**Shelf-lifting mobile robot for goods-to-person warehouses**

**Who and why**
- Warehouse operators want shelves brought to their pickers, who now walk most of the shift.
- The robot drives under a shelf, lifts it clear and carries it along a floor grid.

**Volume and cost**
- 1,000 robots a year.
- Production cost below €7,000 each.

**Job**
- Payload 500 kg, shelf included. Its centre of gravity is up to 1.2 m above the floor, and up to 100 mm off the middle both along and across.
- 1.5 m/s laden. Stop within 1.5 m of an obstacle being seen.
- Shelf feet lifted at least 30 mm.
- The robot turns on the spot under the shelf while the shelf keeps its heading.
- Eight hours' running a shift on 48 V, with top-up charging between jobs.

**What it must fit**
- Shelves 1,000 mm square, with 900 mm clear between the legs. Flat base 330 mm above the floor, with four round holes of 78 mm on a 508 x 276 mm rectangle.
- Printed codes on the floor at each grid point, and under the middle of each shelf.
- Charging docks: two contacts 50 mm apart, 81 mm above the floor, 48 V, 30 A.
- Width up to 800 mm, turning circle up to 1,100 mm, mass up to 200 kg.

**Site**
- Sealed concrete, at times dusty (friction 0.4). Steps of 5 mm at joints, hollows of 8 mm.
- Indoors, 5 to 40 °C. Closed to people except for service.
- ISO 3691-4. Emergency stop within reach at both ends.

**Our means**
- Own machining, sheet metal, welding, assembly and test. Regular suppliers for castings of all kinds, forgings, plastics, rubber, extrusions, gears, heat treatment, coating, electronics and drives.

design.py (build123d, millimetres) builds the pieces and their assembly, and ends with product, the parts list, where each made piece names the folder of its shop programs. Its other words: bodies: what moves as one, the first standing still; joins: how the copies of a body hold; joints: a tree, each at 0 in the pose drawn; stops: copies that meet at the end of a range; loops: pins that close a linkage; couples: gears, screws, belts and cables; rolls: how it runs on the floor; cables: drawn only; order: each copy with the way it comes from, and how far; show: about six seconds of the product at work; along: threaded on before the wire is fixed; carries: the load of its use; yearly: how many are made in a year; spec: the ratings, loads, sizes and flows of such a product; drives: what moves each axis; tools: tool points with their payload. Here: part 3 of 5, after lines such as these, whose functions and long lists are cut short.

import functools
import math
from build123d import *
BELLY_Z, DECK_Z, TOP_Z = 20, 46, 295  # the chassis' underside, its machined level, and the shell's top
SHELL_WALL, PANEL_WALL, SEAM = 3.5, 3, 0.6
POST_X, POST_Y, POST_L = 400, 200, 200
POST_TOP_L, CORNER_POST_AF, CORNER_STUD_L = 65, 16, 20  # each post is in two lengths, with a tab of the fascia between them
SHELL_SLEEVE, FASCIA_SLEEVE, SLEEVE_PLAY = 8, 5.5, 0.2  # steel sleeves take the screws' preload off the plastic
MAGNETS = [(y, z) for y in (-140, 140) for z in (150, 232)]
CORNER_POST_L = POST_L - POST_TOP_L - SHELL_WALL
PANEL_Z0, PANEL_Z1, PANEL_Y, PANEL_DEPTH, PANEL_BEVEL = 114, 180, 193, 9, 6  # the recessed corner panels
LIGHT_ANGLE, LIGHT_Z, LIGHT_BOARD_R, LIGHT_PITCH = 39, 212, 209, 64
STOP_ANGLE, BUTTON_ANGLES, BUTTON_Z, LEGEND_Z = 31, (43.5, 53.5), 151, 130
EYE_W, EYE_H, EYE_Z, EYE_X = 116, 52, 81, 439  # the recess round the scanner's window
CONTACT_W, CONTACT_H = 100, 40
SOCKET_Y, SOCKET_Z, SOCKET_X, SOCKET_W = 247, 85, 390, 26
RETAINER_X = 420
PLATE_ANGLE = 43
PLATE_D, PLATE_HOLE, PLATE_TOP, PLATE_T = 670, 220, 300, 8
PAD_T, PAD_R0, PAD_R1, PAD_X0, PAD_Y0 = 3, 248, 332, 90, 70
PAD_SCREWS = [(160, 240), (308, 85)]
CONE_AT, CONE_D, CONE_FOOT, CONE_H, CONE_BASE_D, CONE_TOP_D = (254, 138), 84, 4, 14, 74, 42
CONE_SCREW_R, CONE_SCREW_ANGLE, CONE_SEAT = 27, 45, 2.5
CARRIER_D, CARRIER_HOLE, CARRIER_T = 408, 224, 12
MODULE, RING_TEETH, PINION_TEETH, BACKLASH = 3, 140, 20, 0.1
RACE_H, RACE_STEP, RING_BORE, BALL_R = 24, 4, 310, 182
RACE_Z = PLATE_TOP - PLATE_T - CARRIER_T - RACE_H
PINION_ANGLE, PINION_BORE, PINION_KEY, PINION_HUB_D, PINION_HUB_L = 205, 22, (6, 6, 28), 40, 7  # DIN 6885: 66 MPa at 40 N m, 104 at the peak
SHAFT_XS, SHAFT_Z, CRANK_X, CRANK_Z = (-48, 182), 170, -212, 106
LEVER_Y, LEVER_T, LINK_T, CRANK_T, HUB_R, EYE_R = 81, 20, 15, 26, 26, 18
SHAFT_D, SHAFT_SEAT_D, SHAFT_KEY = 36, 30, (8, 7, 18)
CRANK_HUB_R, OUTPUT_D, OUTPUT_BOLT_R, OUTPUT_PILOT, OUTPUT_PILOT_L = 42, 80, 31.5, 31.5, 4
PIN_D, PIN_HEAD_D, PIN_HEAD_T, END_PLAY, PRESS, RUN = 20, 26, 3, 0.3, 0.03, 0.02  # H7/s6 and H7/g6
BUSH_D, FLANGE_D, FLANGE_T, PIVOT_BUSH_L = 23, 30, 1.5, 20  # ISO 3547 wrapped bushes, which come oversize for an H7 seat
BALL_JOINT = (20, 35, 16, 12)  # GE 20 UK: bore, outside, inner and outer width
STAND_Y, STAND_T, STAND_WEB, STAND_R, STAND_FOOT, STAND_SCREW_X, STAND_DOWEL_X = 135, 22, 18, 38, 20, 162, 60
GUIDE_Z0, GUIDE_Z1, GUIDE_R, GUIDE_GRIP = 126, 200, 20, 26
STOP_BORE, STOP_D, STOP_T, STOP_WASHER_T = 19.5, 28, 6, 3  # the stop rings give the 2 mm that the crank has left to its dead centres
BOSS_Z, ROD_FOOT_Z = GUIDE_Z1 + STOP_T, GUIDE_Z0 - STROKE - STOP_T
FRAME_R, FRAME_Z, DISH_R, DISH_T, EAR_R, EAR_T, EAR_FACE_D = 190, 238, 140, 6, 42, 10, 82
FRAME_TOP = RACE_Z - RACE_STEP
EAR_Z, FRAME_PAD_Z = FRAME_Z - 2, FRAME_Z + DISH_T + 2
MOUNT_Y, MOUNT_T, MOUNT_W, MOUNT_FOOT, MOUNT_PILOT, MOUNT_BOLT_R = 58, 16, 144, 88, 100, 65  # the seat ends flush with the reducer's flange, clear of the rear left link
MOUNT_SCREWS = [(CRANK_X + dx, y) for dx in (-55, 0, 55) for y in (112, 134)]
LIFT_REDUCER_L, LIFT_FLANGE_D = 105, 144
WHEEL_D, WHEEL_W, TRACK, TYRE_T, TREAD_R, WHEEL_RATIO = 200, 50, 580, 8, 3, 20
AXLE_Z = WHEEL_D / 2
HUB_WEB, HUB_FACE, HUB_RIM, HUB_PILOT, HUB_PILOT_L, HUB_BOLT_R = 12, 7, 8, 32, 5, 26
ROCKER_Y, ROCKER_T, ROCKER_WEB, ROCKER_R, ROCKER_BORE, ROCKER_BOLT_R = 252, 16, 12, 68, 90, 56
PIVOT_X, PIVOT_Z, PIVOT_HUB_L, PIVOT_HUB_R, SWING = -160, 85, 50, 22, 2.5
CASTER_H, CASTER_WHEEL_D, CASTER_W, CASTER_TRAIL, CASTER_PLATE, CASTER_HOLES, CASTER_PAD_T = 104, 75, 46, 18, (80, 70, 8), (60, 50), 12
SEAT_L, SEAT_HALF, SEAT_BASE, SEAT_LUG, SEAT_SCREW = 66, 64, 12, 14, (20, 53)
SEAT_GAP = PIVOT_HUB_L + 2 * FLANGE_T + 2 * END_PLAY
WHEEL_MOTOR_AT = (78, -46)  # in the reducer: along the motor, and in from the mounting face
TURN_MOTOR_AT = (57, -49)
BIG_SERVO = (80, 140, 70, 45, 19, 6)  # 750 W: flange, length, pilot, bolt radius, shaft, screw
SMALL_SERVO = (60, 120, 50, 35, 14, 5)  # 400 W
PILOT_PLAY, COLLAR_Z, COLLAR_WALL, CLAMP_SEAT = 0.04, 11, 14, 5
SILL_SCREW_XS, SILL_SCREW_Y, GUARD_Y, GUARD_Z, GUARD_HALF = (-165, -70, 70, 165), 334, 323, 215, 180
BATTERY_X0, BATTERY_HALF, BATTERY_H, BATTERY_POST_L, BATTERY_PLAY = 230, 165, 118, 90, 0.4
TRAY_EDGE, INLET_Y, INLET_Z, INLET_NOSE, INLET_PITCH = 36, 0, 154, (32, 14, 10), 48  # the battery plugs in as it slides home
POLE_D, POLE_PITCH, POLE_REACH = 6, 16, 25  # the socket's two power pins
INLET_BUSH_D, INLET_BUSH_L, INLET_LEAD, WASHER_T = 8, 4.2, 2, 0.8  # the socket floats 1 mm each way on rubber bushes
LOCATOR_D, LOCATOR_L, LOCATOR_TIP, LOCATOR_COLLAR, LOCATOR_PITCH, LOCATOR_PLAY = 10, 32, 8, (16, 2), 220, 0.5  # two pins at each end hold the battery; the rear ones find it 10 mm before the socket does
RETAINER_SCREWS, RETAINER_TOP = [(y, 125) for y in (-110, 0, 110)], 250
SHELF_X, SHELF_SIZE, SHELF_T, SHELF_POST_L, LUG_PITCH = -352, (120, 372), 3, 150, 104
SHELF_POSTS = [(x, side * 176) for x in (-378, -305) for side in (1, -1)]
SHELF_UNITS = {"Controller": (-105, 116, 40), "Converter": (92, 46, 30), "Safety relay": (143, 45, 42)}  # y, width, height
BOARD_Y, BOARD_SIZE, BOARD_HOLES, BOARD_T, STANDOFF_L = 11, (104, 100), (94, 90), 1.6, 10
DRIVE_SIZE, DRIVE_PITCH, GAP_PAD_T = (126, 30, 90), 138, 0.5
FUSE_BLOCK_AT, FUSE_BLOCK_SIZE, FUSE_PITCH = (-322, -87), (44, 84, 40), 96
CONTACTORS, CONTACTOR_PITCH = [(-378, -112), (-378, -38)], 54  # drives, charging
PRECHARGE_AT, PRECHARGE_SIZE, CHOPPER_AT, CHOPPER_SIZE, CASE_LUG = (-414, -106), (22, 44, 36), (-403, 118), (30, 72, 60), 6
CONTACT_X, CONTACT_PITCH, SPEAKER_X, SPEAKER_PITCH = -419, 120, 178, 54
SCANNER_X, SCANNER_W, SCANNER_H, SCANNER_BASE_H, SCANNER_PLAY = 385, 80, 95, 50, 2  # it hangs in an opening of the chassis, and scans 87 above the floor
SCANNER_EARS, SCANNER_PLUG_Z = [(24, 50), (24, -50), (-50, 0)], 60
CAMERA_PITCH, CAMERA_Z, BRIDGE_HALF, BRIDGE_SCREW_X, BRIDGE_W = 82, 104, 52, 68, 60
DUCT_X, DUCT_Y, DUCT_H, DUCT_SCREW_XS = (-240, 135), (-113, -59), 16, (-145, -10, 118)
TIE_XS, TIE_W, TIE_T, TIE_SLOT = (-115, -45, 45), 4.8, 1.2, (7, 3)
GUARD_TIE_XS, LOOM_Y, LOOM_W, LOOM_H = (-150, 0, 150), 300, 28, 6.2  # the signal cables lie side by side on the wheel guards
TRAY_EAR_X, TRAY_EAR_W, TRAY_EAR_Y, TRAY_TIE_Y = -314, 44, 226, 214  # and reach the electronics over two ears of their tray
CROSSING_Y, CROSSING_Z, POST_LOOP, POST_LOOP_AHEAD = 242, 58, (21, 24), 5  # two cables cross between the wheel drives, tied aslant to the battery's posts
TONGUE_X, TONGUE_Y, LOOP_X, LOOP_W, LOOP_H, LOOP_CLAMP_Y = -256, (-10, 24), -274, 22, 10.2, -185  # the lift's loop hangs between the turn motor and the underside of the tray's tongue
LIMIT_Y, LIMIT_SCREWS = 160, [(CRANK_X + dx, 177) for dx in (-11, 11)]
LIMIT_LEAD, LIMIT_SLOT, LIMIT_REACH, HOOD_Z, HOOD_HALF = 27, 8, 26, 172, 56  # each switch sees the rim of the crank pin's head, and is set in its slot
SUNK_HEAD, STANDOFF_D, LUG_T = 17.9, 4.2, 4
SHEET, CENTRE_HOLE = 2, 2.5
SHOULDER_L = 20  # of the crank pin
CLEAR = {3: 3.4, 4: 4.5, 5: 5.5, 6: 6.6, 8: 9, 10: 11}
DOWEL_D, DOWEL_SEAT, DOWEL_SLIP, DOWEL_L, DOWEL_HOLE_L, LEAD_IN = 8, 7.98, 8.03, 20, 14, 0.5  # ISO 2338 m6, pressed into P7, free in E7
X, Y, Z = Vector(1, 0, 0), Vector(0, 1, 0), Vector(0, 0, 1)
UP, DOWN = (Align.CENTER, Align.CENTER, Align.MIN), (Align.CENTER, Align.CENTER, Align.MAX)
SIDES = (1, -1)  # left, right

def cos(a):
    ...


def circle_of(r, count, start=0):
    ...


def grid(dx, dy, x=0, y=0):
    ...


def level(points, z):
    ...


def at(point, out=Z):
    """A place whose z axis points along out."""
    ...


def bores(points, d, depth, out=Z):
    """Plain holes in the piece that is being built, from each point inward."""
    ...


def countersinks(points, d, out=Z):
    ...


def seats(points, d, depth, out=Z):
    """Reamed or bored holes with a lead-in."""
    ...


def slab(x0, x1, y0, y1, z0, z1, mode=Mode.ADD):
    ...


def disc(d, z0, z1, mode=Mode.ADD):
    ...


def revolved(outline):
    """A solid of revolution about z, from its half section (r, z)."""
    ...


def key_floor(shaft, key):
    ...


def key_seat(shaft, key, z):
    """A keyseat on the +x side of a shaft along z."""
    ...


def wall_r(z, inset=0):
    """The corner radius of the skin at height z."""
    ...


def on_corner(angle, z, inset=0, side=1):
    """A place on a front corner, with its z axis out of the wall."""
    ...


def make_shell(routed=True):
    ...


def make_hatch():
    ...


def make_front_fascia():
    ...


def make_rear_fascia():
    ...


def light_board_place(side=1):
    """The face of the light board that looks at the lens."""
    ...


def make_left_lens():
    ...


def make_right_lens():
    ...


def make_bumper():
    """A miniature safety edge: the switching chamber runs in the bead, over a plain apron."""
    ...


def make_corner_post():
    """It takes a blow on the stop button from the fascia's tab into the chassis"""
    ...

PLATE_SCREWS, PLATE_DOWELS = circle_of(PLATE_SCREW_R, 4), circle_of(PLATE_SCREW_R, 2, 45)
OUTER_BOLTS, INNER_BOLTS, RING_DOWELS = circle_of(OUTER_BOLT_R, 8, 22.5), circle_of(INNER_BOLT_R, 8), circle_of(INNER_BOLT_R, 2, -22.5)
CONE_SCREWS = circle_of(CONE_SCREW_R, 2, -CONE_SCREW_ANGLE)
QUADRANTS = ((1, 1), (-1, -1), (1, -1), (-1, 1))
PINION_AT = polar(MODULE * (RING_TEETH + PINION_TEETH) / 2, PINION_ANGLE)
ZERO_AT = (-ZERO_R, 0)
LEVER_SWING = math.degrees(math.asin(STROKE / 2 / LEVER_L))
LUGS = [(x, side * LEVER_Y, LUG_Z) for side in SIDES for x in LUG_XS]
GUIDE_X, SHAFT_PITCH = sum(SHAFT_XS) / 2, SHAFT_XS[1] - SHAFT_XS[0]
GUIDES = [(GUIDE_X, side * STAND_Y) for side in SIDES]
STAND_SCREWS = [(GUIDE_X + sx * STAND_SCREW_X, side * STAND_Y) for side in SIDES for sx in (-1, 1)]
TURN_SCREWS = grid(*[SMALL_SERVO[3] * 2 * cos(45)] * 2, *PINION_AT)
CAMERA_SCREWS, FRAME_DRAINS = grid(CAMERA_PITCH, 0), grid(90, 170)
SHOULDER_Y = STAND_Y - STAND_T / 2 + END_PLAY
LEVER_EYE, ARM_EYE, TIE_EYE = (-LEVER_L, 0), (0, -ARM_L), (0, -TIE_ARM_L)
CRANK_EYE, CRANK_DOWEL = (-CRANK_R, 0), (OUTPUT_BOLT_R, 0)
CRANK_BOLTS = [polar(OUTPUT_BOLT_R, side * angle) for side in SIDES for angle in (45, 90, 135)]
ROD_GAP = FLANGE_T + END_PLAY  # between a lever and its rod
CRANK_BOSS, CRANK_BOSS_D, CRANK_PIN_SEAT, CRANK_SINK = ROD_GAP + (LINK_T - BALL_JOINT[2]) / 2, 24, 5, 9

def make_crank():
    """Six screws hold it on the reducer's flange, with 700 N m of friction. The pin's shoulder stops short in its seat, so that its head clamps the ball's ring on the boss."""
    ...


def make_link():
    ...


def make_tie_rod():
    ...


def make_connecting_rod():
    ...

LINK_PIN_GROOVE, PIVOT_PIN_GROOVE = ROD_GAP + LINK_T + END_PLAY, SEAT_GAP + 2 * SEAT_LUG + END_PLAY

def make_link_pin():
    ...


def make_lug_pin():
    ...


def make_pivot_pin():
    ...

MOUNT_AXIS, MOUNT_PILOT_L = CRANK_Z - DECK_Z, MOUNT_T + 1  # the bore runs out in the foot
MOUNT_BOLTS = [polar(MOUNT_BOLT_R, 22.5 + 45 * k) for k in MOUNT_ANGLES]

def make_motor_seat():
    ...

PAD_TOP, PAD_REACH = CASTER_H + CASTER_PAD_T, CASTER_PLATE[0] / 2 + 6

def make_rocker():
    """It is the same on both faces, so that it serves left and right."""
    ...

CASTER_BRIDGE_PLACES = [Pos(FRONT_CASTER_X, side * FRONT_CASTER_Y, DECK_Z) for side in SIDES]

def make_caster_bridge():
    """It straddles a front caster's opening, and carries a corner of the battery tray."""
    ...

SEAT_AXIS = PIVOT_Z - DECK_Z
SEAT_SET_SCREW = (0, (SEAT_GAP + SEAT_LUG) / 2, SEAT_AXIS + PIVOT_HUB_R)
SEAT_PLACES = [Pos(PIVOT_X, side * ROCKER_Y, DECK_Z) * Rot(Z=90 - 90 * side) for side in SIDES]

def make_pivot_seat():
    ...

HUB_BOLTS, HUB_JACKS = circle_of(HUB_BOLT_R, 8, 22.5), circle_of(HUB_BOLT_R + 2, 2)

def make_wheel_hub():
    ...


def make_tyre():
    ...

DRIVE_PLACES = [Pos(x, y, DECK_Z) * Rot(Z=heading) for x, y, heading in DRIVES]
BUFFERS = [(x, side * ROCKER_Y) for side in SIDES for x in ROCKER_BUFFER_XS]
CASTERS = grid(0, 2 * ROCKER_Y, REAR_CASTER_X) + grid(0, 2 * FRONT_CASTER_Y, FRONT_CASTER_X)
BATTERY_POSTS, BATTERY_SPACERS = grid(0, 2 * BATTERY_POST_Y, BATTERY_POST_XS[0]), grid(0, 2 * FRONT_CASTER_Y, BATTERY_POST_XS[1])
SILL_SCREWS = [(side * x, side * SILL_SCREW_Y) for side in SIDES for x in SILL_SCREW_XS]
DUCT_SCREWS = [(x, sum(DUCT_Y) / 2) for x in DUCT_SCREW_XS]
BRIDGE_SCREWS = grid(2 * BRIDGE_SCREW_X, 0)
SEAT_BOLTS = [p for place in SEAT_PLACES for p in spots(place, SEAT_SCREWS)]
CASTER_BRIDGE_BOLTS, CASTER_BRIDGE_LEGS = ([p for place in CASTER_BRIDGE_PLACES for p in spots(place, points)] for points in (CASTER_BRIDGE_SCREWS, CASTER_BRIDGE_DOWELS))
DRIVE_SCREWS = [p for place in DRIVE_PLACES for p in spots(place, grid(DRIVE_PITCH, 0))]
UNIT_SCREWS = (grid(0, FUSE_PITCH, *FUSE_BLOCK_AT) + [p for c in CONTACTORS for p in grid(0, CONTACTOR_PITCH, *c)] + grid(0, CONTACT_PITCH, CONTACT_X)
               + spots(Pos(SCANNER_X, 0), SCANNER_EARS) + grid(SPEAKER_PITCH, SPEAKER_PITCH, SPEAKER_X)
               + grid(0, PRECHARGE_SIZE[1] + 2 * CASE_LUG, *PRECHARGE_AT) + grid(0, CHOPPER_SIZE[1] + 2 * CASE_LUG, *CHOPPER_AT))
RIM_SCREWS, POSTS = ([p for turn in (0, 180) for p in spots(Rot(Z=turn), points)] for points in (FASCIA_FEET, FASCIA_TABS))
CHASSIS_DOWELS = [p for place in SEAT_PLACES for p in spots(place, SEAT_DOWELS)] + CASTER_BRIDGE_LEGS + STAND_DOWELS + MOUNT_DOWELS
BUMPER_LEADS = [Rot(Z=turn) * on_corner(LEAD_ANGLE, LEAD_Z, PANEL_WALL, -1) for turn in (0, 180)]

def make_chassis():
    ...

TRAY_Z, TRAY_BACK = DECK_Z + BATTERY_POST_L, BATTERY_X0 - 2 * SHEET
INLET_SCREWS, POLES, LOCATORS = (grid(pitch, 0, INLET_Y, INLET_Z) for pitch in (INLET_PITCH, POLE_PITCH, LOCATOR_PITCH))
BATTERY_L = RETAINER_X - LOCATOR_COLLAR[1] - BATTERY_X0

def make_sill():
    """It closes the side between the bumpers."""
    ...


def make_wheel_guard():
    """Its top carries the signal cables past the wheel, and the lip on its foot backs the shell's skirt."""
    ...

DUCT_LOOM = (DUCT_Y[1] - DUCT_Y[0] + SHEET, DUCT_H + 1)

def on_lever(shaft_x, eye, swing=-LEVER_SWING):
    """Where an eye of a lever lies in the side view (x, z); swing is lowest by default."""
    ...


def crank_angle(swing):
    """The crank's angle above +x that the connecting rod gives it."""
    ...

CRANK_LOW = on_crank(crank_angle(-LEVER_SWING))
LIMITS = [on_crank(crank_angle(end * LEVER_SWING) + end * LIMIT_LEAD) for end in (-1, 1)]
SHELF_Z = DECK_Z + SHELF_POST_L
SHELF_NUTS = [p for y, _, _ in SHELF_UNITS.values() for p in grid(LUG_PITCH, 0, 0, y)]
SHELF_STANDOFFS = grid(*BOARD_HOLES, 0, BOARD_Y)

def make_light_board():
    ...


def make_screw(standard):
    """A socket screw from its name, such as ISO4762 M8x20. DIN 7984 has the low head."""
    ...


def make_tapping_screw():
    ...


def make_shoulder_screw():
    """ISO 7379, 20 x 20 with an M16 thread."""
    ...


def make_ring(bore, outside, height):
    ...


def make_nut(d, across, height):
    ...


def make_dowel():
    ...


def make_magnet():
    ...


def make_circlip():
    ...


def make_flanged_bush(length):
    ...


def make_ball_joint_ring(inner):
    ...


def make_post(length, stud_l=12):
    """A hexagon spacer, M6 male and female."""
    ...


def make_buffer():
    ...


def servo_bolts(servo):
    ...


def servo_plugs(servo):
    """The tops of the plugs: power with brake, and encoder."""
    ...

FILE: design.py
def make_servo(servo):
    side, length, pilot, _, shaft, screw = servo
    with BuildPart() as motor:
        with BuildSketch():
            RectangleRounded(side, side, 4)
        extrude(amount=-10)
        with BuildSketch() as body:
            Rectangle(side - 1, side - 1)
            with Locations(*circle_of(servo[3] + 4, 4, 45)):
                RectangleRounded(2.2 * screw + 6, 2.2 * screw + 6, screw, mode=Mode.SUBTRACT)
        extrude(amount=-length)
        for z in (-length + 36, -length + 72):  # the seams of the brake and of the encoder's cap
            with BuildSketch(Plane.XY.offset(z)):
                Rectangle(side, side)
                Circle(side / 2 - 1.5, mode=Mode.SUBTRACT)
            extrude(amount=1, mode=Mode.SUBTRACT)
        disc(pilot - PILOT_PLAY, 0, 3)
        for x, y, z in servo_plugs(servo):
            slab(-9, 9, side / 2 - 2, y, z - 9, z + 9)
        bores(level(servo_bolts(servo), 0), CLEAR[screw], 10)
        disc(shaft + 6.1, -40, 3, Mode.SUBTRACT)
        disc(pilot - 10, -50.1, -14.9, Mode.SUBTRACT)
    return motor.part


def make_servo_rotor(servo):
    with BuildPart() as rotor:
        disc(servo[2] - 11, -50, -15)
        disc(servo[4] + 6, -15, 3)
        disc(servo[4], 3, 30)
    return rotor.part


def clamp_screw_at(servo):
    return at((servo[4] / 2 + 4.5, CLAMP_SEAT, COLLAR_Z), Y)


def motor_flange(servo, reach):
    """A reducer's input side in the motor's coordinates: flange, neck and the room for its input hub."""
    side, _, pilot, _, _, screw = servo
    with BuildPart() as flange:
        with BuildSketch():
            RectangleRounded(side, side, 4)
        extrude(amount=16)
        disc(side - 6, 16, reach)
        bores(level(servo_bolts(servo), 0), screw, 15, -Z)
    with BuildPart() as room:
        disc(pilot, 0, 4)
        disc(servo[4] + 2 * COLLAR_WALL + 1, 0, COLLAR_Z + 7)
        disc(servo[4] + 16.1, 0, reach)
        with Locations(clamp_screw_at(servo)):
            Cylinder(4.75, side / 2, align=UP)  # for the key
    return flange.part, room.part


def make_reducer_input(servo, reach):
    """The clamping hub that takes the motor's shaft."""
    with BuildPart() as hub:
        disc(servo[4] + 16, 5, reach - 0.1)
        disc(servo[4] + 2 * COLLAR_WALL, COLLAR_Z - 6, COLLAR_Z + 6)
        disc(servo[4], 5, 31, Mode.SUBTRACT)
        slab(0, servo[4] + COLLAR_WALL, -0.75, 0.75, 5, 25, Mode.SUBTRACT)
        with Locations(clamp_screw_at(servo)):
            Cylinder(4.5, 30, align=UP, mode=Mode.SUBTRACT)
            Cylinder(CLEAR[5] / 2, CLAMP_SEAT, align=DOWN, mode=Mode.SUBTRACT)
            Cylinder(2.5, 30, align=DOWN, mode=Mode.SUBTRACT)
    return hub.part


def angle_input(motor_at):
    """Where the motor sits on a right-angle reducer."""
    return Plane((motor_at[0], 0, motor_at[1]), x_dir=(0, 0, 1), z_dir=(-1, 0, 0)).location


WHEEL_FACE = TRACK / 2 - WHEEL_W / 2 + HUB_FACE - ROCKER_Y + ROCKER_T / 2
WHEEL_INPUT_L, TURN_INPUT_L, LIFT_INPUT_L = WHEEL_MOTOR_AT[0] - 20.5, TURN_MOTOR_AT[0] - 11.5, 60
LIFT_INPUT = Pos(0, 0, -LIFT_REDUCER_L)
CRANK_SEAT, PINION_SEAT = LEVER_Y + LEVER_T - CRANK_T - MOUNT_Y, RACE_Z - EAR_Z
TURN_SHAFT_D, PINION_KEY_Z = 30, PINION_SEAT + (RACE_H - PINION_HUB_L) / 2


def make_wheel_reducer():
    flange, room = motor_flange(BIG_SERVO, WHEEL_INPUT_L)
    with BuildPart() as case:
        with BuildSketch(Plane.XY.offset(-14)):
            RectangleRounded(90, 90, 12)
        extrude(amount=2 * WHEEL_MOTOR_AT[1] + 15)
        disc(130, -14, 0)
        disc(ROCKER_BORE - PILOT_PLAY, 0, ROCKER_T + 2)
        add(angle_input(WHEEL_MOTOR_AT) * flange)
        add(angle_input(WHEEL_MOTOR_AT) * room, mode=Mode.SUBTRACT)
        disc(70.1, -20.1, 20, Mode.SUBTRACT)
        disc(41.1, -70, 0, Mode.SUBTRACT)
        bores(level(circle_of(ROCKER_BOLT_R, 8, 22.5), 0), 8, 14)
    return case.part


def make_wheel_output():
    with BuildPart() as output:
        disc(70, -20, WHEEL_FACE)
        disc(41, -69.9, -20)
        disc(HUB_PILOT - RUN, WHEEL_FACE, WHEEL_FACE + HUB_PILOT_L)
        bores(level(HUB_BOLTS, WHEEL_FACE), 5, 16)
    return output.part


def make_lift_reducer():
    flange, room = motor_flange(BIG_SERVO, LIFT_INPUT_L)
    with BuildPart() as case:
        disc(LIFT_FLANGE_D, -14, 0)
        disc(110, 22 - LIFT_REDUCER_L, -14)
        disc(MOUNT_PILOT - PILOT_PLAY, 0, MOUNT_T - 4)
        add(LIFT_INPUT * flange)
        add(LIFT_INPUT * room, mode=Mode.SUBTRACT)
        disc(OUTPUT_D + 0.1, 0, MOUNT_T, Mode.SUBTRACT)
        disc(OUTPUT_D + 10.1, LIFT_INPUT_L - LIFT_REDUCER_L, 0.1, Mode.SUBTRACT)
        bores(level(circle_of(MOUNT_BOLT_R, 8, 22.5), 0), 8, 14)
    return case.part


def make_lift_output():
    with BuildPart() as output:
        disc(OUTPUT_D + 10, LIFT_INPUT_L - LIFT_REDUCER_L + 0.1, 0)
        disc(OUTPUT_D, 0, CRANK_SEAT)
        disc(OUTPUT_PILOT - RUN, CRANK_SEAT, CRANK_SEAT + OUTPUT_PILOT_L)
        bores(level(CRANK_BOLTS, CRANK_SEAT), 8, 18)
        seats([(*CRANK_DOWEL, CRANK_SEAT)], DOWEL_SLIP, DOWEL_HOLE_L)
    return output.part


def make_turn_reducer():
    flange, room = motor_flange(SMALL_SERVO, TURN_INPUT_L)
    with BuildPart() as case:
        with BuildSketch():
            RectangleRounded(68, 68, 8)
        extrude(amount=TURN_MOTOR_AT[1] - 33)
        disc(SMALL_SERVO[2] - PILOT_PLAY, 0, 5)
        add(angle_input(TURN_MOTOR_AT) * flange)
        add(angle_input(TURN_MOTOR_AT) * room, mode=Mode.SUBTRACT)
        disc(22.1, -66, -26, Mode.SUBTRACT)
        disc(TURN_SHAFT_D + 0.1, -8, 5, Mode.SUBTRACT)
        disc(40.1, -26.1, -7.9, Mode.SUBTRACT)
        bores(level(servo_bolts(SMALL_SERVO), 0), 6, 14)
    return case.part


def make_turn_output():
    top = PINION_SEAT + RACE_H - 0.5
    with BuildPart() as output:
        disc(TURN_SHAFT_D, -26, PINION_SEAT - PINION_HUB_L)
        disc(22, -65.9, -26)
        disc(40, -26, -8)
        disc(PINION_BORE - RUN / 2, PINION_SEAT - PINION_HUB_L, top)
        key_seat(PINION_BORE, PINION_KEY, PINION_KEY_Z)
        bores([(0, 0, top)], 8, 19)
    return output.part


SWIVEL_Z = CASTER_H - 20  # the underside of a caster's kingpin


def make_caster_plate():
    with BuildPart() as plate:
        with BuildSketch(Plane.XY.offset(CASTER_H)):
            RectangleRounded(*CASTER_PLATE[:2], 6)
        extrude(amount=-CASTER_PLATE[2])
        disc(24, SWIVEL_Z, CASTER_H - CASTER_PLATE[2])
        disc(34, SWIVEL_Z, SWIVEL_Z + 4)
        bores(level(grid(*CASTER_HOLES), CASTER_H), 8, CASTER_PLATE[2])
    return plate.part


def make_caster_fork():
    with BuildPart() as fork:
        disc(58, SWIVEL_Z - 4, CASTER_H - CASTER_PLATE[2] - 0.1)
        with BuildSketch(Plane.XZ):
            Polygon((-CASTER_TRAIL - 11, CASTER_WHEEL_D / 2), (-CASTER_TRAIL + 9, CASTER_WHEEL_D / 2 - 6), (24, SWIVEL_Z - 3), (-27, SWIVEL_Z - 3), align=None)
            with Locations((-CASTER_TRAIL, CASTER_WHEEL_D / 2)):
                Circle(12)
        extrude(amount=4.8, both=True)
        disc(24.1, SWIVEL_Z, CASTER_H, Mode.SUBTRACT)
        disc(34.2, SWIVEL_Z - 0.1, SWIVEL_Z + 4.1, Mode.SUBTRACT)
        bores([(-CASTER_TRAIL, 5, CASTER_WHEEL_D / 2)], 12.1, 10, Y)
    return fork.part


def make_caster_wheels():
    r, face = CASTER_WHEEL_D / 2, CASTER_W / 2
    half = [(6, 5), (r - 2, 5), (r, 7), (r, face - 2), (r - 2, face), (r - 8, face), (r - 10, face - 3), (9, face - 3), (9, face), (0, face)]
    return revolved([(x, -z) for x, z in half[::-1]] + half)


def lugs(pitch, width, along_x=True):
    """A base plate with two screw holes, for the unit that is being built."""
    with BuildSketch() as base:
        RectangleRounded(pitch + 12, width, 3, rotation=0 if along_x else 90)
        with Locations(*(grid(pitch, 0) if along_x else grid(0, pitch))):
            Circle(CLEAR[4] / 2, mode=Mode.SUBTRACT)
    extrude(base.sketch, LUG_T)


DRIVE_PLUGS, DRIVE_PLUG = {"bus": -50, "stop": -25, "motor": 0, "encoder": 25, "supply": 50}, (22, 16, 15)


def make_drive():
    length, width, height = DRIVE_SIZE
    with BuildPart() as drive:
        lugs(DRIVE_PITCH, width)
        slab(-length / 2, length / 2, -width / 2, width / 2, 0, height)
        with Locations(*[(x, width / 2, height / 2 + LUG_T) for x in range(-50, 51, 10)]):
            Box(5, 8, height - 16, mode=Mode.SUBTRACT)
        with Locations(*[(x, 0, height) for x in DRIVE_PLUGS.values()]):
            Box(*DRIVE_PLUG, align=UP)
    return drive.part


def make_gap_pad():
    with BuildPart() as pad:
        with BuildSketch():
            SlotCenterToCenter(DRIVE_PITCH, 18)
        extrude(amount=GAP_PAD_T)
        bores(level(grid(DRIVE_PITCH, 0), GAP_PAD_T), CLEAR[4], GAP_PAD_T)
    return pad.part


def make_shelf_unit(name):
    """Controller, converter or safety relay: a case on lugs, with a row of plugs on top at its front."""
    _, width, height = SHELF_UNITS[name]
    with BuildPart() as unit:
        lugs(LUG_PITCH, width)
        with BuildSketch():
            RectangleRounded(LUG_PITCH - 14, width, 3)
        extrude(amount=height)
        with Locations(*[(x, 0, height) for x in range(-38, 14, 10)]):
            Box(4, width - 12, 6, mode=Mode.SUBTRACT)
        slab(24, 42, 3 - width / 2, width / 2 - 3, height, height + 6)
    return unit.part


def make_antenna():
    return revolved([(0, 0), (5, 0), (5, 16), (4, 20), (3.5, 54), (0, 56)])


def make_fuse_block():
    depth, width, height = FUSE_BLOCK_SIZE
    with BuildPart() as block:
        lugs(FUSE_PITCH, 24, False)
        slab(-depth / 2, depth / 2, -width / 2, width / 2, 0, height)
        with Locations(*[(10, y, height) for y in range(-33, 34, 11)]):
            Box(19, 5, 9, align=UP)
    return block.part


def make_case(size):
    """The precharge relay or the brake chopper: a finned case on two lugs."""
    depth, width, height = size
    with BuildPart() as case:
        lugs(width + 2 * CASE_LUG, depth - 4, False)
        slab(-depth / 2, depth / 2, -width / 2, width / 2, 0, height)
        with Locations((0, 0, height / 2)), GridLocations(depth, 8, 2, width // 8 - 1):
            Box(4, 4, height - 16, mode=Mode.SUBTRACT)
    return case.part


def make_contactor():
    with BuildPart() as contactor:
        lugs(CONTACTOR_PITCH, 22, False)
        disc(42, 0, 54)
        with Locations((0, 11, 54), (0, -11, 54)):
            Cylinder(5, 8, align=UP)
    return contactor.part


def make_battery():
    length, axis_z = BATTERY_L, INLET_Z - TRAY_Z - SHEET
    with BuildPart() as battery:
        with BuildSketch(Plane.XY.offset(4)):
            RectangleRounded(length, 2 * BATTERY_HALF, 8)
        extrude(amount=BATTERY_H - 4)
        chamfer(battery.faces().sort_by(Axis.Z)[-1].edges(), 3)
        for y in (-155, -90, 90, 155):  # skids
            slab(4 - length / 2, length / 2 - 6, y - 7, y + 7, 0, 4)
        slab(length / 2 - 28, length / 2, -65, 65, 36, 80, Mode.SUBTRACT)
        with Locations(at((length / 2 - 8, 0, 58), Y)):
            Cylinder(6, 132)  # handle
        with Locations((-length / 2, INLET_Y, axis_z)):  # its half of the connector
            Box(2 * INLET_NOSE[2] + 2, INLET_NOSE[0] + 1, INLET_NOSE[1] + 1, mode=Mode.SUBTRACT)
            Box(2 * INLET_LEAD, INLET_PITCH + 12, INLET_NOSE[1] + 1 + 2 * INLET_LEAD, mode=Mode.SUBTRACT)
        with BuildSketch(Plane.YZ.offset(INLET_LEAD - length / 2)):
            with Locations((INLET_Y, axis_z)):
                Rectangle(INLET_NOSE[0] + 1 + 2 * INLET_LEAD, INLET_NOSE[1] + 1 + 2 * INLET_LEAD)
        extrude(amount=2 * INLET_LEAD, taper=30, mode=Mode.SUBTRACT)
        bores([(-length / 2, y, axis_z) for y, _ in POLES], POLE_D, POLE_REACH, -X)
        countersinks([(INLET_NOSE[2] + 1 - length / 2, y, axis_z) for y, _ in POLES], POLE_D + INLET_LEAD, -X)
        for end in SIDES:
            mouths = [(end * length / 2, y, axis_z) for y, _ in LOCATORS]
            bores(mouths, LOCATOR_D + LOCATOR_PLAY, LOCATOR_L, X * end)
            countersinks(mouths, LOCATOR_D + LOCATOR_PLAY + INLET_LEAD, X * end)
    return battery.part


def make_socket_pin():
    r = POLE_D / 2
    return revolved([(0, -12), (r + 1.5, -12), (r + 1.5, -6), (r, -6), (r, POLE_REACH - 3), (r - 1.5, POLE_REACH), (0, POLE_REACH)])


def make_battery_socket():
    """Its nose points along +x through the tray's back, and the leads leave below."""
    (width, height, reach), pin = INLET_NOSE, make_socket_pin()
    with BuildPart() as socket:
        slab(-LUG_T, 0, -INLET_PITCH / 2 - 8, INLET_PITCH / 2 + 8, -10, 10)
        slab(-18, -LUG_T, -18, 18, -10, 10)
        slab(0, BATTERY_X0 - TRAY_BACK + reach, -width / 2, width / 2, -height / 2, height / 2)
        chamfer(socket.faces().sort_by(Axis.X)[-1].edges(), INLET_LEAD)
        bores([(0, y - INLET_Y, 0) for y, _ in INLET_SCREWS], INLET_BUSH_D, LUG_T, X)
        with Locations(*[at((0, y - INLET_Y, 0), X) for y, _ in POLES]):
            add(pin, mode=Mode.SUBTRACT)
    return socket.part


def make_camera():
    with BuildPart() as camera:
        lugs(CAMERA_PITCH, 44)
        slab(-24, 24, -24, 24, 0, 28)
        disc(70, 28, 40)  # ring light
        disc(44, 32, 40, Mode.SUBTRACT)
        disc(22, 32, 39)
        slab(-7, 7, -34, -24, 8, 22)
    return camera.part


def make_scanner():
    """It stands on z = 0 and hangs on its three ears. Its plugs are at the back, on each side of the rear ear."""
    half, ears, plugs = SCANNER_W / 2, DECK_Z - BELLY_Z, SCANNER_PLUG_Z - BELLY_Z
    with BuildPart() as scanner:
        with BuildSketch():
            RectangleRounded(SCANNER_W, SCANNER_W, 8)
        extrude(amount=SCANNER_BASE_H)
        add(revolved([(0, SCANNER_BASE_H), (half - 9, SCANNER_BASE_H), (half - 2, SCANNER_H - 10), (half, SCANNER_H - 10), (half, SCANNER_H - 2), (half - 2, SCANNER_H), (0, SCANNER_H)]))
        with BuildSketch(Plane.XY.offset(ears)):
            with Locations(*SCANNER_EARS):
                RectangleRounded(14, 14, 3)
            for x, y in SCANNER_EARS:
                with Locations((x, y / 2) if y else (x / 2, 0)):
                    Rectangle(14, abs(y or x), rotation=0 if y else 90)
        extrude(amount=LUG_T)
        bores(level(SCANNER_EARS, ears + LUG_T), CLEAR[4], LUG_T)
        for side in SIDES:
            slab(-half - 8, -half, side * 10, side * 32, plugs - 6, plugs + 6)
    return scanner.part


def make_speaker():
    with BuildPart() as speaker:
        with BuildSketch():
            RectangleRounded(SPEAKER_PITCH + 12, SPEAKER_PITCH + 12, 6)
        extrude(amount=LUG_T)
        bores(level(grid(SPEAKER_PITCH, SPEAKER_PITCH), LUG_T), CLEAR[4], LUG_T)
        add(revolved([(0, LUG_T), (30, LUG_T), (18, 18), (20, 18), (20, 30), (0, 30)]))
        add(revolved([(0, 0), (28, 0), (10, 13), (0, 10)]), mode=Mode.SUBTRACT)
    return speaker.part


def make_contact_block():
    """Its x points out of the robot's rear."""
    reach, middle = EYE_X + 2 + CONTACT_X, EYE_Z - DECK_Z
    with BuildPart() as block:
        lugs(CONTACT_PITCH, 18, False)
        slab(-9, 9, -CONTACT_W / 2, CONTACT_W / 2, 0, middle)
        with BuildSketch(Plane.YZ.offset(-9)):
            with Locations((0, middle)):
                RectangleRounded(CONTACT_W, CONTACT_H, 4)
        extrude(amount=reach + 9)
        bores([(reach, y, middle) for y in (-25, 25)], 28, 3, X)
        bores([(reach, y, middle) for y in (-25, 25)], 8, reach + 9, X)
    return block.part


def make_contact():
    return revolved([(0, -40), (4, -40), (4, -36), (7, -36), (7, -31), (4, -31), (4, -3), (14, -3), (14, 0), (13, 1), (0, 1)])


def make_stop_button():
    with BuildPart() as button:
        add(revolved([(0, -20), (11, -20), (11, 0), (14.5, 0), (14.5, 6), (10, 6), (10, 10), (0, 10)]))
        slab(-7.5, 7.5, -7.5, 7.5, -50, -20)
    return button.part


def make_stop_head():
    with BuildPart() as head:
        disc(40, 10, 19)
        fillet(head.edges().sort_by(Axis.Z)[-1], 5)
    return head.part


def make_button():
    return revolved([(0, -30), (6, -30), (6, -20), (8, -20), (8, 0), (9, 0), (9, 1.2), (7.5, 2), (6, 2), (6, 1), (5.6, 1), (5.6, 2.2), (0, 2.4)])


def make_key_switch():
    with BuildPart() as switch:
        add(make_button())
        slab(-0.8, 0.8, -4, 4, -12, 3, Mode.SUBTRACT)
    return switch.part


def make_service_socket():
    return revolved([(0, -22), (6, -22), (6, -14), (8, -14), (8, 0), (10.5, 0), (10.5, 3), (6, 3), (6, -4), (0, -4)])


def make_legend_plate():
    """It follows the panel's curve."""
    r = wall_r(LEGEND_Z, PANEL_DEPTH)
    with BuildPart() as plate:
        with Locations(at((0, 0, -r), Y)):
            Cylinder(r + 0.8, 16)
            Cylinder(r + 0.02, 16, mode=Mode.SUBTRACT)
        slab(-13, 13, -8, 8, -2, 2, Mode.INTERSECT)
    return plate.part


def make_proximity_switch():
    """M12 x 1; its face is at z = 0."""
    return revolved([(0, -50), (4.5, -50), (4.5, -42), (6, -42), (6, 0), (0, 0)])


# ---- Where everything lies

FLAT = Plane.XZ.location  # stands a flat piece upright, with its z toward the robot's right
ENDS = [Rot(Z=0), Rot(Z=180)]  # front and rear; left and right


def facing(point, out, up):
    return Plane(point, x_dir=up.cross(out), z_dir=out).location


def on(places, points, out=Z):
    """Places at points of other pieces."""
    return [place * at(p, out) for place in places for p in points]


def along(places, distance):
    return [place * Pos(0, 0, distance) for place in places]


def upright(points, z):
    return [Pos(x, y, z) for x, y in points]


def radial(point, z):
    """A place whose x axis points away from the origin."""
    return Plane((*point, z), x_dir=(*point, 0), z_dir=Z).location


def toward(start, end):
    """A rod that lies on the journal of the pin at start and points at the pin at end."""
    return Plane(start.position, x_dir=end.position - start.position, z_dir=Plane(start).z_dir).location * Pos(0, 0, ROD_GAP)


def pin_on(shaft_x, eye, y, out):
    x, z = on_lever(shaft_x, eye)
    return at((x, y, z), out)


def behind_panel(place, across):
    """A back nut, whose corners bear on the hollow side of a corner panel."""
    return place * Pos(0, 0, -PANEL_WALL - (across / 2 / cos(30)) ** 2 / (2 * wall_r(BUTTON_Z, PANEL_DEPTH + PANEL_WALL)) - PANEL_NUT_T)


PANEL_NUT_T = 3
ROCKERS = [Pos(0, side * ROCKER_Y, 0) * FLAT for side in SIDES]
REDUCERS = [Plane((0, side * (ROCKER_Y - ROCKER_T / 2), AXLE_Z), x_dir=X, z_dir=Y * side).location for side in SIDES]
WHEELS = along(REDUCERS, WHEEL_FACE)
WHEEL_MOTORS = [facing((place * angle_input(WHEEL_MOTOR_AT)).position, -X, Z) for place in REDUCERS]
CASTER_PLATES = [Pos(x, y, 0) * Rot(Z=90 * (x > 0)) for x, y in CASTERS]
CASTER_FORKS = upright(CASTERS, 0)
CASTER_AXLES = on(CASTER_FORKS, [(-CASTER_TRAIL, 0, CASTER_WHEEL_D / 2)], Y)
PIVOT_PINS = on(SEAT_PLACES, [(0, SEAT_GAP / 2 + SEAT_LUG, SEAT_AXIS)], -Y)
STANDS = [Pos(GUIDE_X, side * STAND_Y, 0) * Rot(Z=90 - 90 * side) * FLAT for side in SIDES]
SHAFTS = [Pos(x, 0, SHAFT_Z) * Rot(Y=-LEVER_SWING) * FLAT for x in SHAFT_XS]
BEARINGS = [at((x, side * SHOULDER_Y, SHAFT_Z), Y * side) for x in SHAFT_XS for side in SIDES]
LEVER_PINS = [pin_on(x, LEVER_EYE, side * LEVER_Y, -Y * side) for side in SIDES for x in SHAFT_XS]
LUG_PINS = [at(lug, -Y * math.copysign(1, lug[1])) for lug in LUGS]
TIE_PINS = [pin_on(x, TIE_EYE, LEVER_Y + LEVER_T, Y) for x in SHAFT_XS]
ARM_PIN = pin_on(SHAFT_XS[0], ARM_EYE, LEVER_Y + LEVER_T, Y)
LINK_PINS = LEVER_PINS + TIE_PINS + [ARM_PIN]
CRANK_PIN = at((CRANK_LOW[0], LEVER_Y + LEVER_T, CRANK_LOW[1]), Y)
BALL_JOINT_AT = CRANK_PIN * Pos(0, 0, CRANK_BOSS + BALL_JOINT[2] / 2)
CRANK = Pos(CRANK_X, LEVER_Y + LEVER_T, CRANK_Z) * Rot(Y=180 - crank_angle(-LEVER_SWING)) * FLAT
CRANK_SHAFT = CRANK * Rot(X=180) * Pos(0, 0, -CRANK_T - CRANK_SEAT)
MOTOR_SEAT = Pos(CRANK_X, MOUNT_Y, DECK_Z)
LIFT_REDUCER = facing((CRANK_X, MOUNT_Y, CRANK_Z), Y, Z)
LIFT_MOTOR = facing((LIFT_REDUCER * LIFT_INPUT).position, Y, -X)
TURN_REDUCER = Pos(*PINION_AT, EAR_Z) * Rot(Z=-90)
TURN_MOTOR = facing((TURN_REDUCER * angle_input(TURN_MOTOR_AT)).position, Y, -X)
INPUTS = [place * angle_input(WHEEL_MOTOR_AT) for place in REDUCERS] + [LIFT_REDUCER * LIFT_INPUT, TURN_REDUCER * angle_input(TURN_MOTOR_AT)]
TURN = Rot(Z=PLATE_ANGLE)
PINION_SHAFT = Pos(*PINION_AT, EAR_Z) * Rot(Z=PINION_ANGLE + 180 + 180 / PINION_TEETH - (PLATE_ANGLE - PINION_ANGLE) * RING_TEETH / PINION_TEETH)
CARRIER, PLATE = along([TURN], RACE_Z + RACE_H) + along([TURN], PLATE_TOP - PLATE_T)
PADS = [TURN * Pos(0, 0, PLATE_TOP) * (Rot(Z=90 - 90 * sx) if sx == sy else Rot(Z=90 - 90 * sx) * Pos(0, 0, PAD_T) * Rot(X=180)) for sx, sy in QUADRANTS]
CONES = [TURN * Pos(sx * CONE_AT[0], sy * CONE_AT[1], PLATE_TOP + PAD_T) * Rot(Z=0 if sx == sy else 2 * CONE_SCREW_ANGLE) for sx, sy in QUADRANTS]
CAMERAS = [Pos(0, 0, CAMERA_Z) * Rot(Y=180), Pos(0, 0, CAMERA_Z + SHEET)]
LIMIT_SWITCHES = [at((x, LIMIT_Y - LIMIT_REACH, z), -Y) for x, z in LIMITS]
ZERO_SWITCH = Pos(*ZERO_AT, RACE_Z + RACE_H - 8)
LIGHTS = [end * light_board_place(side).location for end in ENDS for side in SIDES]
STOP_BUTTONS = [end * on_corner(STOP_ANGLE, BUTTON_Z, PANEL_DEPTH, -1) for end in ENDS]
*BUTTONS, RELEASE_SWITCH = [end * on_corner(angle, BUTTON_Z, PANEL_DEPTH, -1) for end, way in zip(ENDS, SIDES) for angle in BUTTON_ANGLES[::way]]  # reset and power; at the rear, reset and the key
LEGENDS = [end * on_corner(angle, LEGEND_Z, PANEL_DEPTH, -1) for end in ENDS for angle in BUTTON_ANGLES]
SOCKET = at((SOCKET_X, SOCKET_Y, SOCKET_Z), X)
CONTACT_BLOCK = Pos(CONTACT_X, 0, DECK_Z) * Rot(Z=180)
BATTERY = Pos(BATTERY_X0 + BATTERY_L / 2, 0, TRAY_Z + SHEET)
BATTERY_PINS = [at((x, y, z), out) for x, out in ((TRAY_BACK + SHEET, X), (RETAINER_X, -X)) for y, z in LOCATORS]
INLET_BUSHES = [at((TRAY_BACK, y, z), -X) for y, z in INLET_SCREWS]
SHELF = Pos(SHELF_X, 0, SHELF_Z)
SHELF_PLACES = {name: SHELF * Pos(0, y, SHELF_T) for name, (y, _, _) in SHELF_UNITS.items()}
BOARD = SHELF * Pos(0, BOARD_Y, STANDOFF_L)
HERE = [Location()]

PLACES = {
    "Shell": HERE, "Hatch": HERE, "Front fascia": ENDS[:1], "Rear fascia": ENDS[1:], "Left lens": ENDS, "Right lens": ENDS, "Bumper": ENDS,
    "Sill": ENDS, "Wheel guard": ENDS, "Chassis": HERE,
    "Hatch magnet": [at((RETAINER_X + SHEET, y, z), X) for y, z in MAGNETS],
    "Corner post": upright(POSTS, DECK_Z), "Shell post": upright(POSTS, DECK_Z + POST_L - POST_TOP_L),
    "Shell screw": upright(POSTS, DECK_Z + POST_L + SHELL_WALL),
    "Shell sleeve": upright(POSTS, DECK_Z + POST_L) + upright(POSTS, DECK_Z + CORNER_POST_L),
    "Fascia sleeve": upright(RIM_SCREWS, DECK_Z), "Fascia screw": upright(RIM_SCREWS, DECK_Z + PANEL_WALL),
    "Sill screw": upright(SILL_SCREWS, DECK_Z + 2 * SHEET),
    "Light board": along(LIGHTS, -BOARD_T),
    "Light screw": on(LIGHTS, level(grid(LIGHT_PITCH, 0), -BOARD_T), -Z),
    "Stop button": STOP_BUTTONS, "Stop mushroom": STOP_BUTTONS, "Stop nut": [behind_panel(p, 27) for p in STOP_BUTTONS],
    "Button": BUTTONS, "Service socket": [SOCKET], "Release switch": [RELEASE_SWITCH],
    "Panel nut": along([SOCKET], -PANEL_WALL - PANEL_NUT_T) + [behind_panel(p, 19) for p in BUTTONS + [RELEASE_SWITCH]],
    "Legend plate": LEGENDS,

    "Chassis dowel": upright(CHASSIS_DOWELS, DECK_Z - DOWEL_L / 2),
    "Buffer": upright(BUFFERS, DECK_Z),
    "Pivot seat": SEAT_PLACES, "Pivot pin": PIVOT_PINS, "Pivot clip": along(PIVOT_PINS, PIVOT_PIN_GROOVE + 0.05),
    "Pivot bush": [place * at((0, side * PIVOT_HUB_L / 2, SEAT_AXIS), Y * side) for place in SEAT_PLACES for side in SIDES],
    "Pivot set screw": on(SEAT_PLACES, [(*SEAT_SET_SCREW[:2], SEAT_AXIS + (PIN_D - RUN) / 2 + 10)]),
    "Seat screw": upright(SEAT_BOLTS, DECK_Z + SEAT_BASE),
    "Rocker": ROCKERS, "Caster bridge": CASTER_BRIDGE_PLACES, "Caster bridge screw": upright(CASTER_BRIDGE_BOLTS, PAD_TOP),
    "Caster plate": CASTER_PLATES, "Caster fork": CASTER_FORKS, "Caster wheels": CASTER_AXLES,
    "Caster screw": on(CASTER_PLATES, level(grid(*CASTER_HOLES), PAD_TOP)),
    "Wheel reducer": REDUCERS, "Wheel reducer output": REDUCERS, "Wheel reducer input": INPUTS[:2],
    "Wheel reducer screw": on(REDUCERS, level(circle_of(ROCKER_BOLT_R, 8, 22.5), ROCKER_T)),
    "Large servo": WHEEL_MOTORS + [LIFT_MOTOR], "Large rotor": WHEEL_MOTORS + [LIFT_MOTOR],
    "Large servo screw": on(WHEEL_MOTORS + [LIFT_MOTOR], level(servo_bolts(BIG_SERVO), -10), -Z),
    "Clamp screw": [place * clamp_screw_at(servo) for place, servo in zip(INPUTS, [BIG_SERVO] * 3 + [SMALL_SERVO])],
    "Wheel hub": WHEELS, "Tyre": WHEELS, "Wheel screw": on(WHEELS, level(HUB_BOLTS, HUB_WEB)),

    "Motor seat": [MOTOR_SEAT], "Motor seat screw": upright(MOUNT_SCREWS, DECK_Z + MOUNT_T),
    "Lift reducer": [LIFT_REDUCER], "Lift reducer output": [CRANK_SHAFT], "Lift reducer input": INPUTS[2:3],
    "Lift reducer screw": on([MOTOR_SEAT], [(x, MOUNT_T, MOUNT_AXIS + z) for x, z in MOUNT_BOLTS], Y),
    "Crank": [CRANK], "Crank screw": on([CRANK], level(CRANK_BOLTS, CRANK_SINK), -Z), "Crank dowel": on([CRANK_SHAFT], [(*CRANK_DOWEL, CRANK_SEAT - DOWEL_L / 2)]),
    "Crank pin": along([BALL_JOINT_AT], BALL_JOINT[2] / 2 - SHOULDER_L),
    "Ball joint inner ring": [BALL_JOINT_AT], "Ball joint outer ring": [BALL_JOINT_AT],
    "Connecting rod": [toward(ARM_PIN, CRANK_PIN)], "Tie rod": [toward(*TIE_PINS)], "Link": [toward(a, b) for a, b in zip(LEVER_PINS, LUG_PINS)],
    "Link pin": LINK_PINS, "Lug pin": LUG_PINS, "Link clip": along(LINK_PINS + LUG_PINS, LINK_PIN_GROOVE + 0.05),
    "Link bush": on(LINK_PINS + LUG_PINS, [(0, 0, ROD_GAP)], -Z),
    "Lift shaft": SHAFTS, "Bell crank": along(SHAFTS, -LEVER_Y - LEVER_T), "Lever": along([s * Rot(X=180) for s in SHAFTS], -LEVER_Y - LEVER_T),
    "Shaft key": [s * Pos(key_floor(SHAFT_SEAT_D, SHAFT_KEY), 0, side * (LEVER_Y + LEVER_T / 2)) for s in SHAFTS for side in SIDES],
    "Bearing inner ring": BEARINGS, "Bearing outer ring": BEARINGS,
    "Lift stand": STANDS, "Stand screw": upright(STAND_SCREWS, DECK_Z + STAND_FOOT),
    "Guide bush": upright(GUIDES, GUIDE_Z0) + upright(GUIDES, GUIDE_Z1 - LINK_T),
    "Guide rod": upright(GUIDES, ROD_FOOT_Z), "Stop ring": upright(GUIDES, GUIDE_Z1) + upright(GUIDES, ROD_FOOT_Z), "Stop washer": upright(GUIDES, ROD_FOOT_Z - STOP_WASHER_T),
    "Stop screw": [at(p, -Z) for p in level(GUIDES, ROD_FOOT_Z - STOP_WASHER_T)], "Guide screw": upright(GUIDES, FRAME_TOP - 9),
    "Lift frame": HERE, "Limit bracket": HERE, "Limit screw": upright(LIMIT_SCREWS, DECK_Z + SHEET),
    "Proximity switch": LIMIT_SWITCHES + [ZERO_SWITCH],
    "Switch nut": along(LIMIT_SWITCHES, -LIMIT_REACH) + along(LIMIT_SWITCHES, -LIMIT_REACH - SHEET - 6) + upright([ZERO_AT], FRAME_PAD_Z),

    "Turn reducer": [TURN_REDUCER], "Turn reducer output": [PINION_SHAFT], "Turn reducer input": INPUTS[3:],
    "Turn reducer screw": upright(TURN_SCREWS, EAR_Z + EAR_T),
    "Small servo": [TURN_MOTOR], "Small rotor": [TURN_MOTOR], "Small servo screw": on([TURN_MOTOR], level(servo_bolts(SMALL_SERVO), -10), -Z),
    "Pinion": along([PINION_SHAFT], PINION_SEAT), "Pinion key": [PINION_SHAFT * Pos(key_floor(PINION_BORE, PINION_KEY), 0, PINION_KEY_Z)],
    "Pinion washer": upright([PINION_AT], RACE_Z + RACE_H), "Pinion screw": upright([PINION_AT], RACE_Z + RACE_H + STOP_WASHER_T),
    "Inner race": along(HERE, FRAME_TOP), "Outer race": along([TURN], FRAME_TOP),
    "Ring dowel": upright(RING_DOWELS[1:], FRAME_TOP - DOWEL_L / 2), "Ring screw": upright(INNER_BOLTS, FRAME_TOP + RACE_H - 9),
    "Diamond pin": [radial(RING_DOWELS[0], FRAME_TOP - DOWEL_L / 2), CARRIER * radial(PLATE_DOWELS[0], 0)],
    "Plate carrier": [CARRIER], "Carrier screw": on([CARRIER], level(OUTER_BOLTS, CARRIER_T - 0.25)), "Zero flag": on([CARRIER], [(*ZERO_AT, 0)], -Z),
    "Plate dowel": on([CARRIER], level(PLATE_DOWELS[1:], 0)), "Ring plate": [PLATE], "Plate screw": on([PLATE], level(PLATE_SCREWS, PLATE_T)),
    "Pad": PADS, "Cone": CONES,
    "Pad screw": on([TURN], [(sx * x, sy * y, PLATE_TOP + PAD_T) for sx, sy in QUADRANTS for x, y in PAD_SCREWS]),
    "Cone screw": on(CONES, level(CONE_SCREWS, CONE_SEAT)),

    "Camera": CAMERAS, "Camera screw": on(CAMERAS[:1], level(CAMERA_SCREWS, LUG_T)), "Camera nut": on(CAMERAS[1:], level(CAMERA_SCREWS, LUG_T)),
    "Camera bridge": HERE, "Cable duct": HERE, "Duct screw": upright(DUCT_SCREWS + BRIDGE_SCREWS, DECK_Z + SHEET),
    "Cable tie": [Pos(x, sum(DUCT_Y) / 2, DECK_Z + DUCT_LOOM[1] / 2) for x in TIE_XS], "Lead grommet": BUMPER_LEADS,
    "Guard tie": [Pos(x, side * LOOM_Y, GUARD_Z + LOOM_H / 2) for side in SIDES for x in GUARD_TIE_XS],
    "Tray tie": [Pos(TRAY_EAR_X, side * TRAY_TIE_Y, SHELF_Z + (SHELF_T + LOOM_H) / 2) * Rot(Z=90) for side in SIDES],
    "Post tie": [Pos(x + POST_LOOP_AHEAD, y, CROSSING_Z) * Rot(X=45) * Rot(Y=90) for x, y in BATTERY_POSTS],
    "Loop tie": [Pos(LOOP_X, sum(TONGUE_Y) / 2, SHELF_Z + (SHELF_T - LOOP_H) / 2) * Rot(Z=90)],
    "Motor tie": [Pos(PINION_AT[0] - LOOP_H / 2, LOOP_CLAMP_Y, TURN_MOTOR.position.Z) * Rot(Z=90)],
    "Gap pad": DRIVE_PLACES, "Servo drive": along(DRIVE_PLACES, GAP_PAD_T), "Drive screw": upright(DRIVE_SCREWS, DECK_Z + GAP_PAD_T + LUG_T),
    "Fuse block": upright([FUSE_BLOCK_AT], DECK_Z), "Contactor": upright(CONTACTORS, DECK_Z), "Contact block": [CONTACT_BLOCK],
    "Precharge relay": upright([PRECHARGE_AT], DECK_Z), "Brake chopper": upright([CHOPPER_AT], DECK_Z),
    "Charge contact": on([CONTACT_BLOCK], [(EYE_X + 2 + CONTACT_X, y, EYE_Z - DECK_Z) for y in (-25, 25)], X),
    "Scanner": upright([(SCANNER_X, 0)], BELLY_Z), "Speaker": upright([(SPEAKER_X, 0)], DECK_Z), "Unit screw": upright(UNIT_SCREWS, DECK_Z + LUG_T),
    "Battery post": upright(BATTERY_POSTS, DECK_Z), "Battery spacer": upright(BATTERY_SPACERS, PAD_TOP),
    "Battery tray": HERE, "Battery": [BATTERY], "Battery retainer": [Plane.YZ.offset(RETAINER_X).location],
    "Clinch nut": [at((RETAINER_X - SHEET, y, z), -X) for y, z in RETAINER_SCREWS], "Retainer screw": [at((RETAINER_X + SHEET, y, z), X) for y, z in RETAINER_SCREWS],
    "Battery pin": BATTERY_PINS, "Battery pin screw": on(BATTERY_PINS, [(0, 0, -SHEET)], -Z),
    "Battery socket": [Pos(TRAY_BACK, INLET_Y, INLET_Z)], "Socket bush": INLET_BUSHES,
    "Socket washer": along(INLET_BUSHES, INLET_BUSH_L), "Socket screw": along(INLET_BUSHES, INLET_BUSH_L + WASHER_T),
    "Socket pin": [at((TRAY_BACK, y, z), X) for y, z in POLES],
    "Tray nut": [at((TRAY_BACK + SHEET, y, z), X) for y, z in INLET_SCREWS] + on([SHELF], level(SHELF_NUTS, 0), -Z),
    "Tray post": upright(SHELF_POSTS, DECK_Z), "Electronics tray": [SHELF],
    "Tray screw": upright(BATTERY_POSTS + BATTERY_SPACERS, TRAY_Z + SHEET) + upright(SHELF_POSTS, SHELF_Z + SHELF_T),
    **{name: [place] for name, place in SHELF_PLACES.items()},
    "Antenna": on([SHELF_PLACES["Controller"]], [(x, -SHELF_UNITS["Controller"][1] / 2, 24) for x in (-13, 17)], -Y),
    "Case screw": on([SHELF], level(SHELF_NUTS, SHELF_T + LUG_T)),
    "Standoff": on([SHELF], level(SHELF_STANDOFFS, 0)), "Interface board": [BOARD], "Board screw": on([BOARD], level(grid(*BOARD_HOLES), BOARD_T)),
}

# These screws and the crank pin go in with medium threadlocker
SCREWS = {
    "Shell screw": "ISO7380 M6x16", "Fascia screw": "ISO7380 M4x12", "Sill screw": "ISO7380 M5x12", "Seat screw": "ISO4762 M10x35", "Caster screw": "ISO4762 M8x20",
    "Caster bridge screw": "ISO4762 M10x90", "Wheel reducer screw": "ISO4762 M8x25", "Large servo screw": "ISO4762 M6x20", "Wheel screw": "ISO4762 M5x25", "Motor seat screw": "ISO4762 M10x35",
    "Lift reducer screw": "ISO4762 M8x25", "Crank screw": "ISO4762 M8x30", "Stand screw": "ISO4762 M10x35", "Stop screw": "ISO4762 M8x20", "Guide screw": "ISO4762 M8x25",
    "Limit screw": "ISO7380 M5x12", "Turn reducer screw": "ISO4762 M6x20", "Small servo screw": "ISO4762 M5x20", "Pinion screw": "ISO7380 M8x20", "Ring screw": "ISO4762 M8x30",
    "Carrier screw": "ISO10642 M8x25", "Zero flag": "ISO4762 M6x10", "Plate screw": "DIN7984 M8x20", "Pad screw": "DIN7984 M6x10", "Cone screw": "DIN7984 M6x12", "Camera screw": "ISO4762 M4x16",
    "Duct screw": "ISO7380 M5x12", "Drive screw": "ISO4762 M4x12", "Unit screw": "ISO4762 M4x12", "Retainer screw": "ISO7380 M5x12", "Tray screw": "ISO7380 M6x12",
    "Battery pin screw": "ISO7380 M5x12", "Socket screw": "ISO4762 M4x10", "Case screw": "ISO4762 M4x10", "Board screw": "ISO4762 M3x6", "Pivot set screw": "ISO4026 M6x10", "Clamp screw": "ISO4762 M5x16",
}


def placed(name, piece=None):
    piece = piece or make_screw(SCREWS[name])
    return [place * piece for place in PLACES[name]]


if __name__ == "__main__":
    assembly = Compound(children=[
        *placed("Chassis", make_chassis()),  # Chassis
        *placed("Shell", make_shell()),  # Shell
        *placed("Hatch", make_hatch()),  # Hatch
        *placed("Front fascia", make_front_fascia()),  # Front fascia
        *placed("Rear fascia", make_rear_fascia()),  # Rear fascia
        *placed("Left lens", make_left_lens()),  # Left lens
        *placed("Right lens", make_right_lens()),  # Right lens
        *placed("Bumper", make_bumper()),  # Bumper
        *placed("Sill", make_sill()),  # Sill
        *placed("Wheel guard", make_wheel_guard()),  # Wheel guard
        *placed("Hatch magnet", make_magnet()),  # Hatch magnet
        *placed("Corner post", make_corner_post()),  # Corner post
        *placed("Shell post", make_post(POST_TOP_L)),  # Shell post
        *placed("Shell sleeve", make_ring(6.4, SHELL_SLEEVE, SHELL_WALL)),  # Shell sleeve
        *placed("Fascia sleeve", make_ring(4.3, FASCIA_SLEEVE, PANEL_WALL)),  # Fascia sleeve
        *placed("Light board", make_light_board()),  # Light board
        *placed("Light screw", make_tapping_screw()),  # Light screw
        *placed("Stop button", make_stop_button()),  # Stop button
        *placed("Stop mushroom", make_stop_head()),  # Stop mushroom
        *placed("Stop nut", make_nut(22, 27, PANEL_NUT_T)),  # Stop nut
        *placed("Button", make_button()),  # Button
        *placed("Release switch", make_key_switch()),  # Release switch
        *placed("Service socket", make_service_socket()),  # Service socket
        *placed("Panel nut", make_nut(16, 19, PANEL_NUT_T)),  # Panel nut
        *placed("Legend plate", make_legend_plate()),  # Legend plate
        *placed("Chassis dowel", make_dowel()),  # Chassis dowel
        *placed("Buffer", make_buffer()),  # Buffer
        *placed("Pivot seat", make_pivot_seat()),  # Pivot seat
        *placed("Pivot pin", make_pivot_pin()),  # Pivot pin
        *placed("Pivot clip", make_circlip()),  # Pivot clip
        *placed("Pivot bush", make_flanged_bush(PIVOT_BUSH_L)),  # Pivot bush
        *placed("Rocker", make_rocker()),  # Rocker
        *placed("Caster bridge", make_caster_bridge()),  # Caster bridge
        *placed("Caster plate", make_caster_plate()),  # Caster plate
        *placed("Caster fork", make_caster_fork()),  # Caster fork
        *placed("Caster wheels", make_caster_wheels()),  # Caster wheels
        *placed("Wheel reducer", make_wheel_reducer()),  # Wheel reducer
        *placed("Wheel reducer output", make_wheel_output()),  # Wheel reducer output
        *placed("Wheel reducer input", make_reducer_input(BIG_SERVO, WHEEL_INPUT_L)),  # Wheel reducer input
        *placed("Large servo", make_servo(BIG_SERVO)),  # Large servo
        *placed("Large rotor", make_servo_rotor(BIG_SERVO)),  # Large rotor
        *placed("Wheel hub", make_wheel_hub()),  # Wheel hub
        *placed("Tyre", make_tyre()),  # Tyre
        *placed("Motor seat", make_motor_seat()),  # Motor seat
        *placed("Lift reducer", make_lift_reducer()),  # Lift reducer
        *placed("Lift reducer output", make_lift_output()),  # Lift reducer output
        *placed("Lift reducer input", make_reducer_input(BIG_SERVO, LIFT_INPUT_L)),  # Lift reducer input
        *placed("Crank", make_crank()),  # Crank
        *placed("Crank pin", make_shoulder_screw()),  # Crank pin
        *placed("Crank dowel", make_dowel()),  # Crank dowel
        *placed("Ball joint inner ring", make_ball_joint_ring(True)),  # Ball joint inner ring
        *placed("Ball joint outer ring", make_ball_joint_ring(False)),  # Ball joint outer ring
        *placed("Connecting rod", make_connecting_rod()),  # Connecting rod
        *placed("Tie rod", make_tie_rod()),  # Tie rod
        *placed("Link", make_link()),  # Link
        *placed("Link pin", make_link_pin()),  # Link pin
        *placed("Lug pin", make_lug_pin()),  # Lug pin
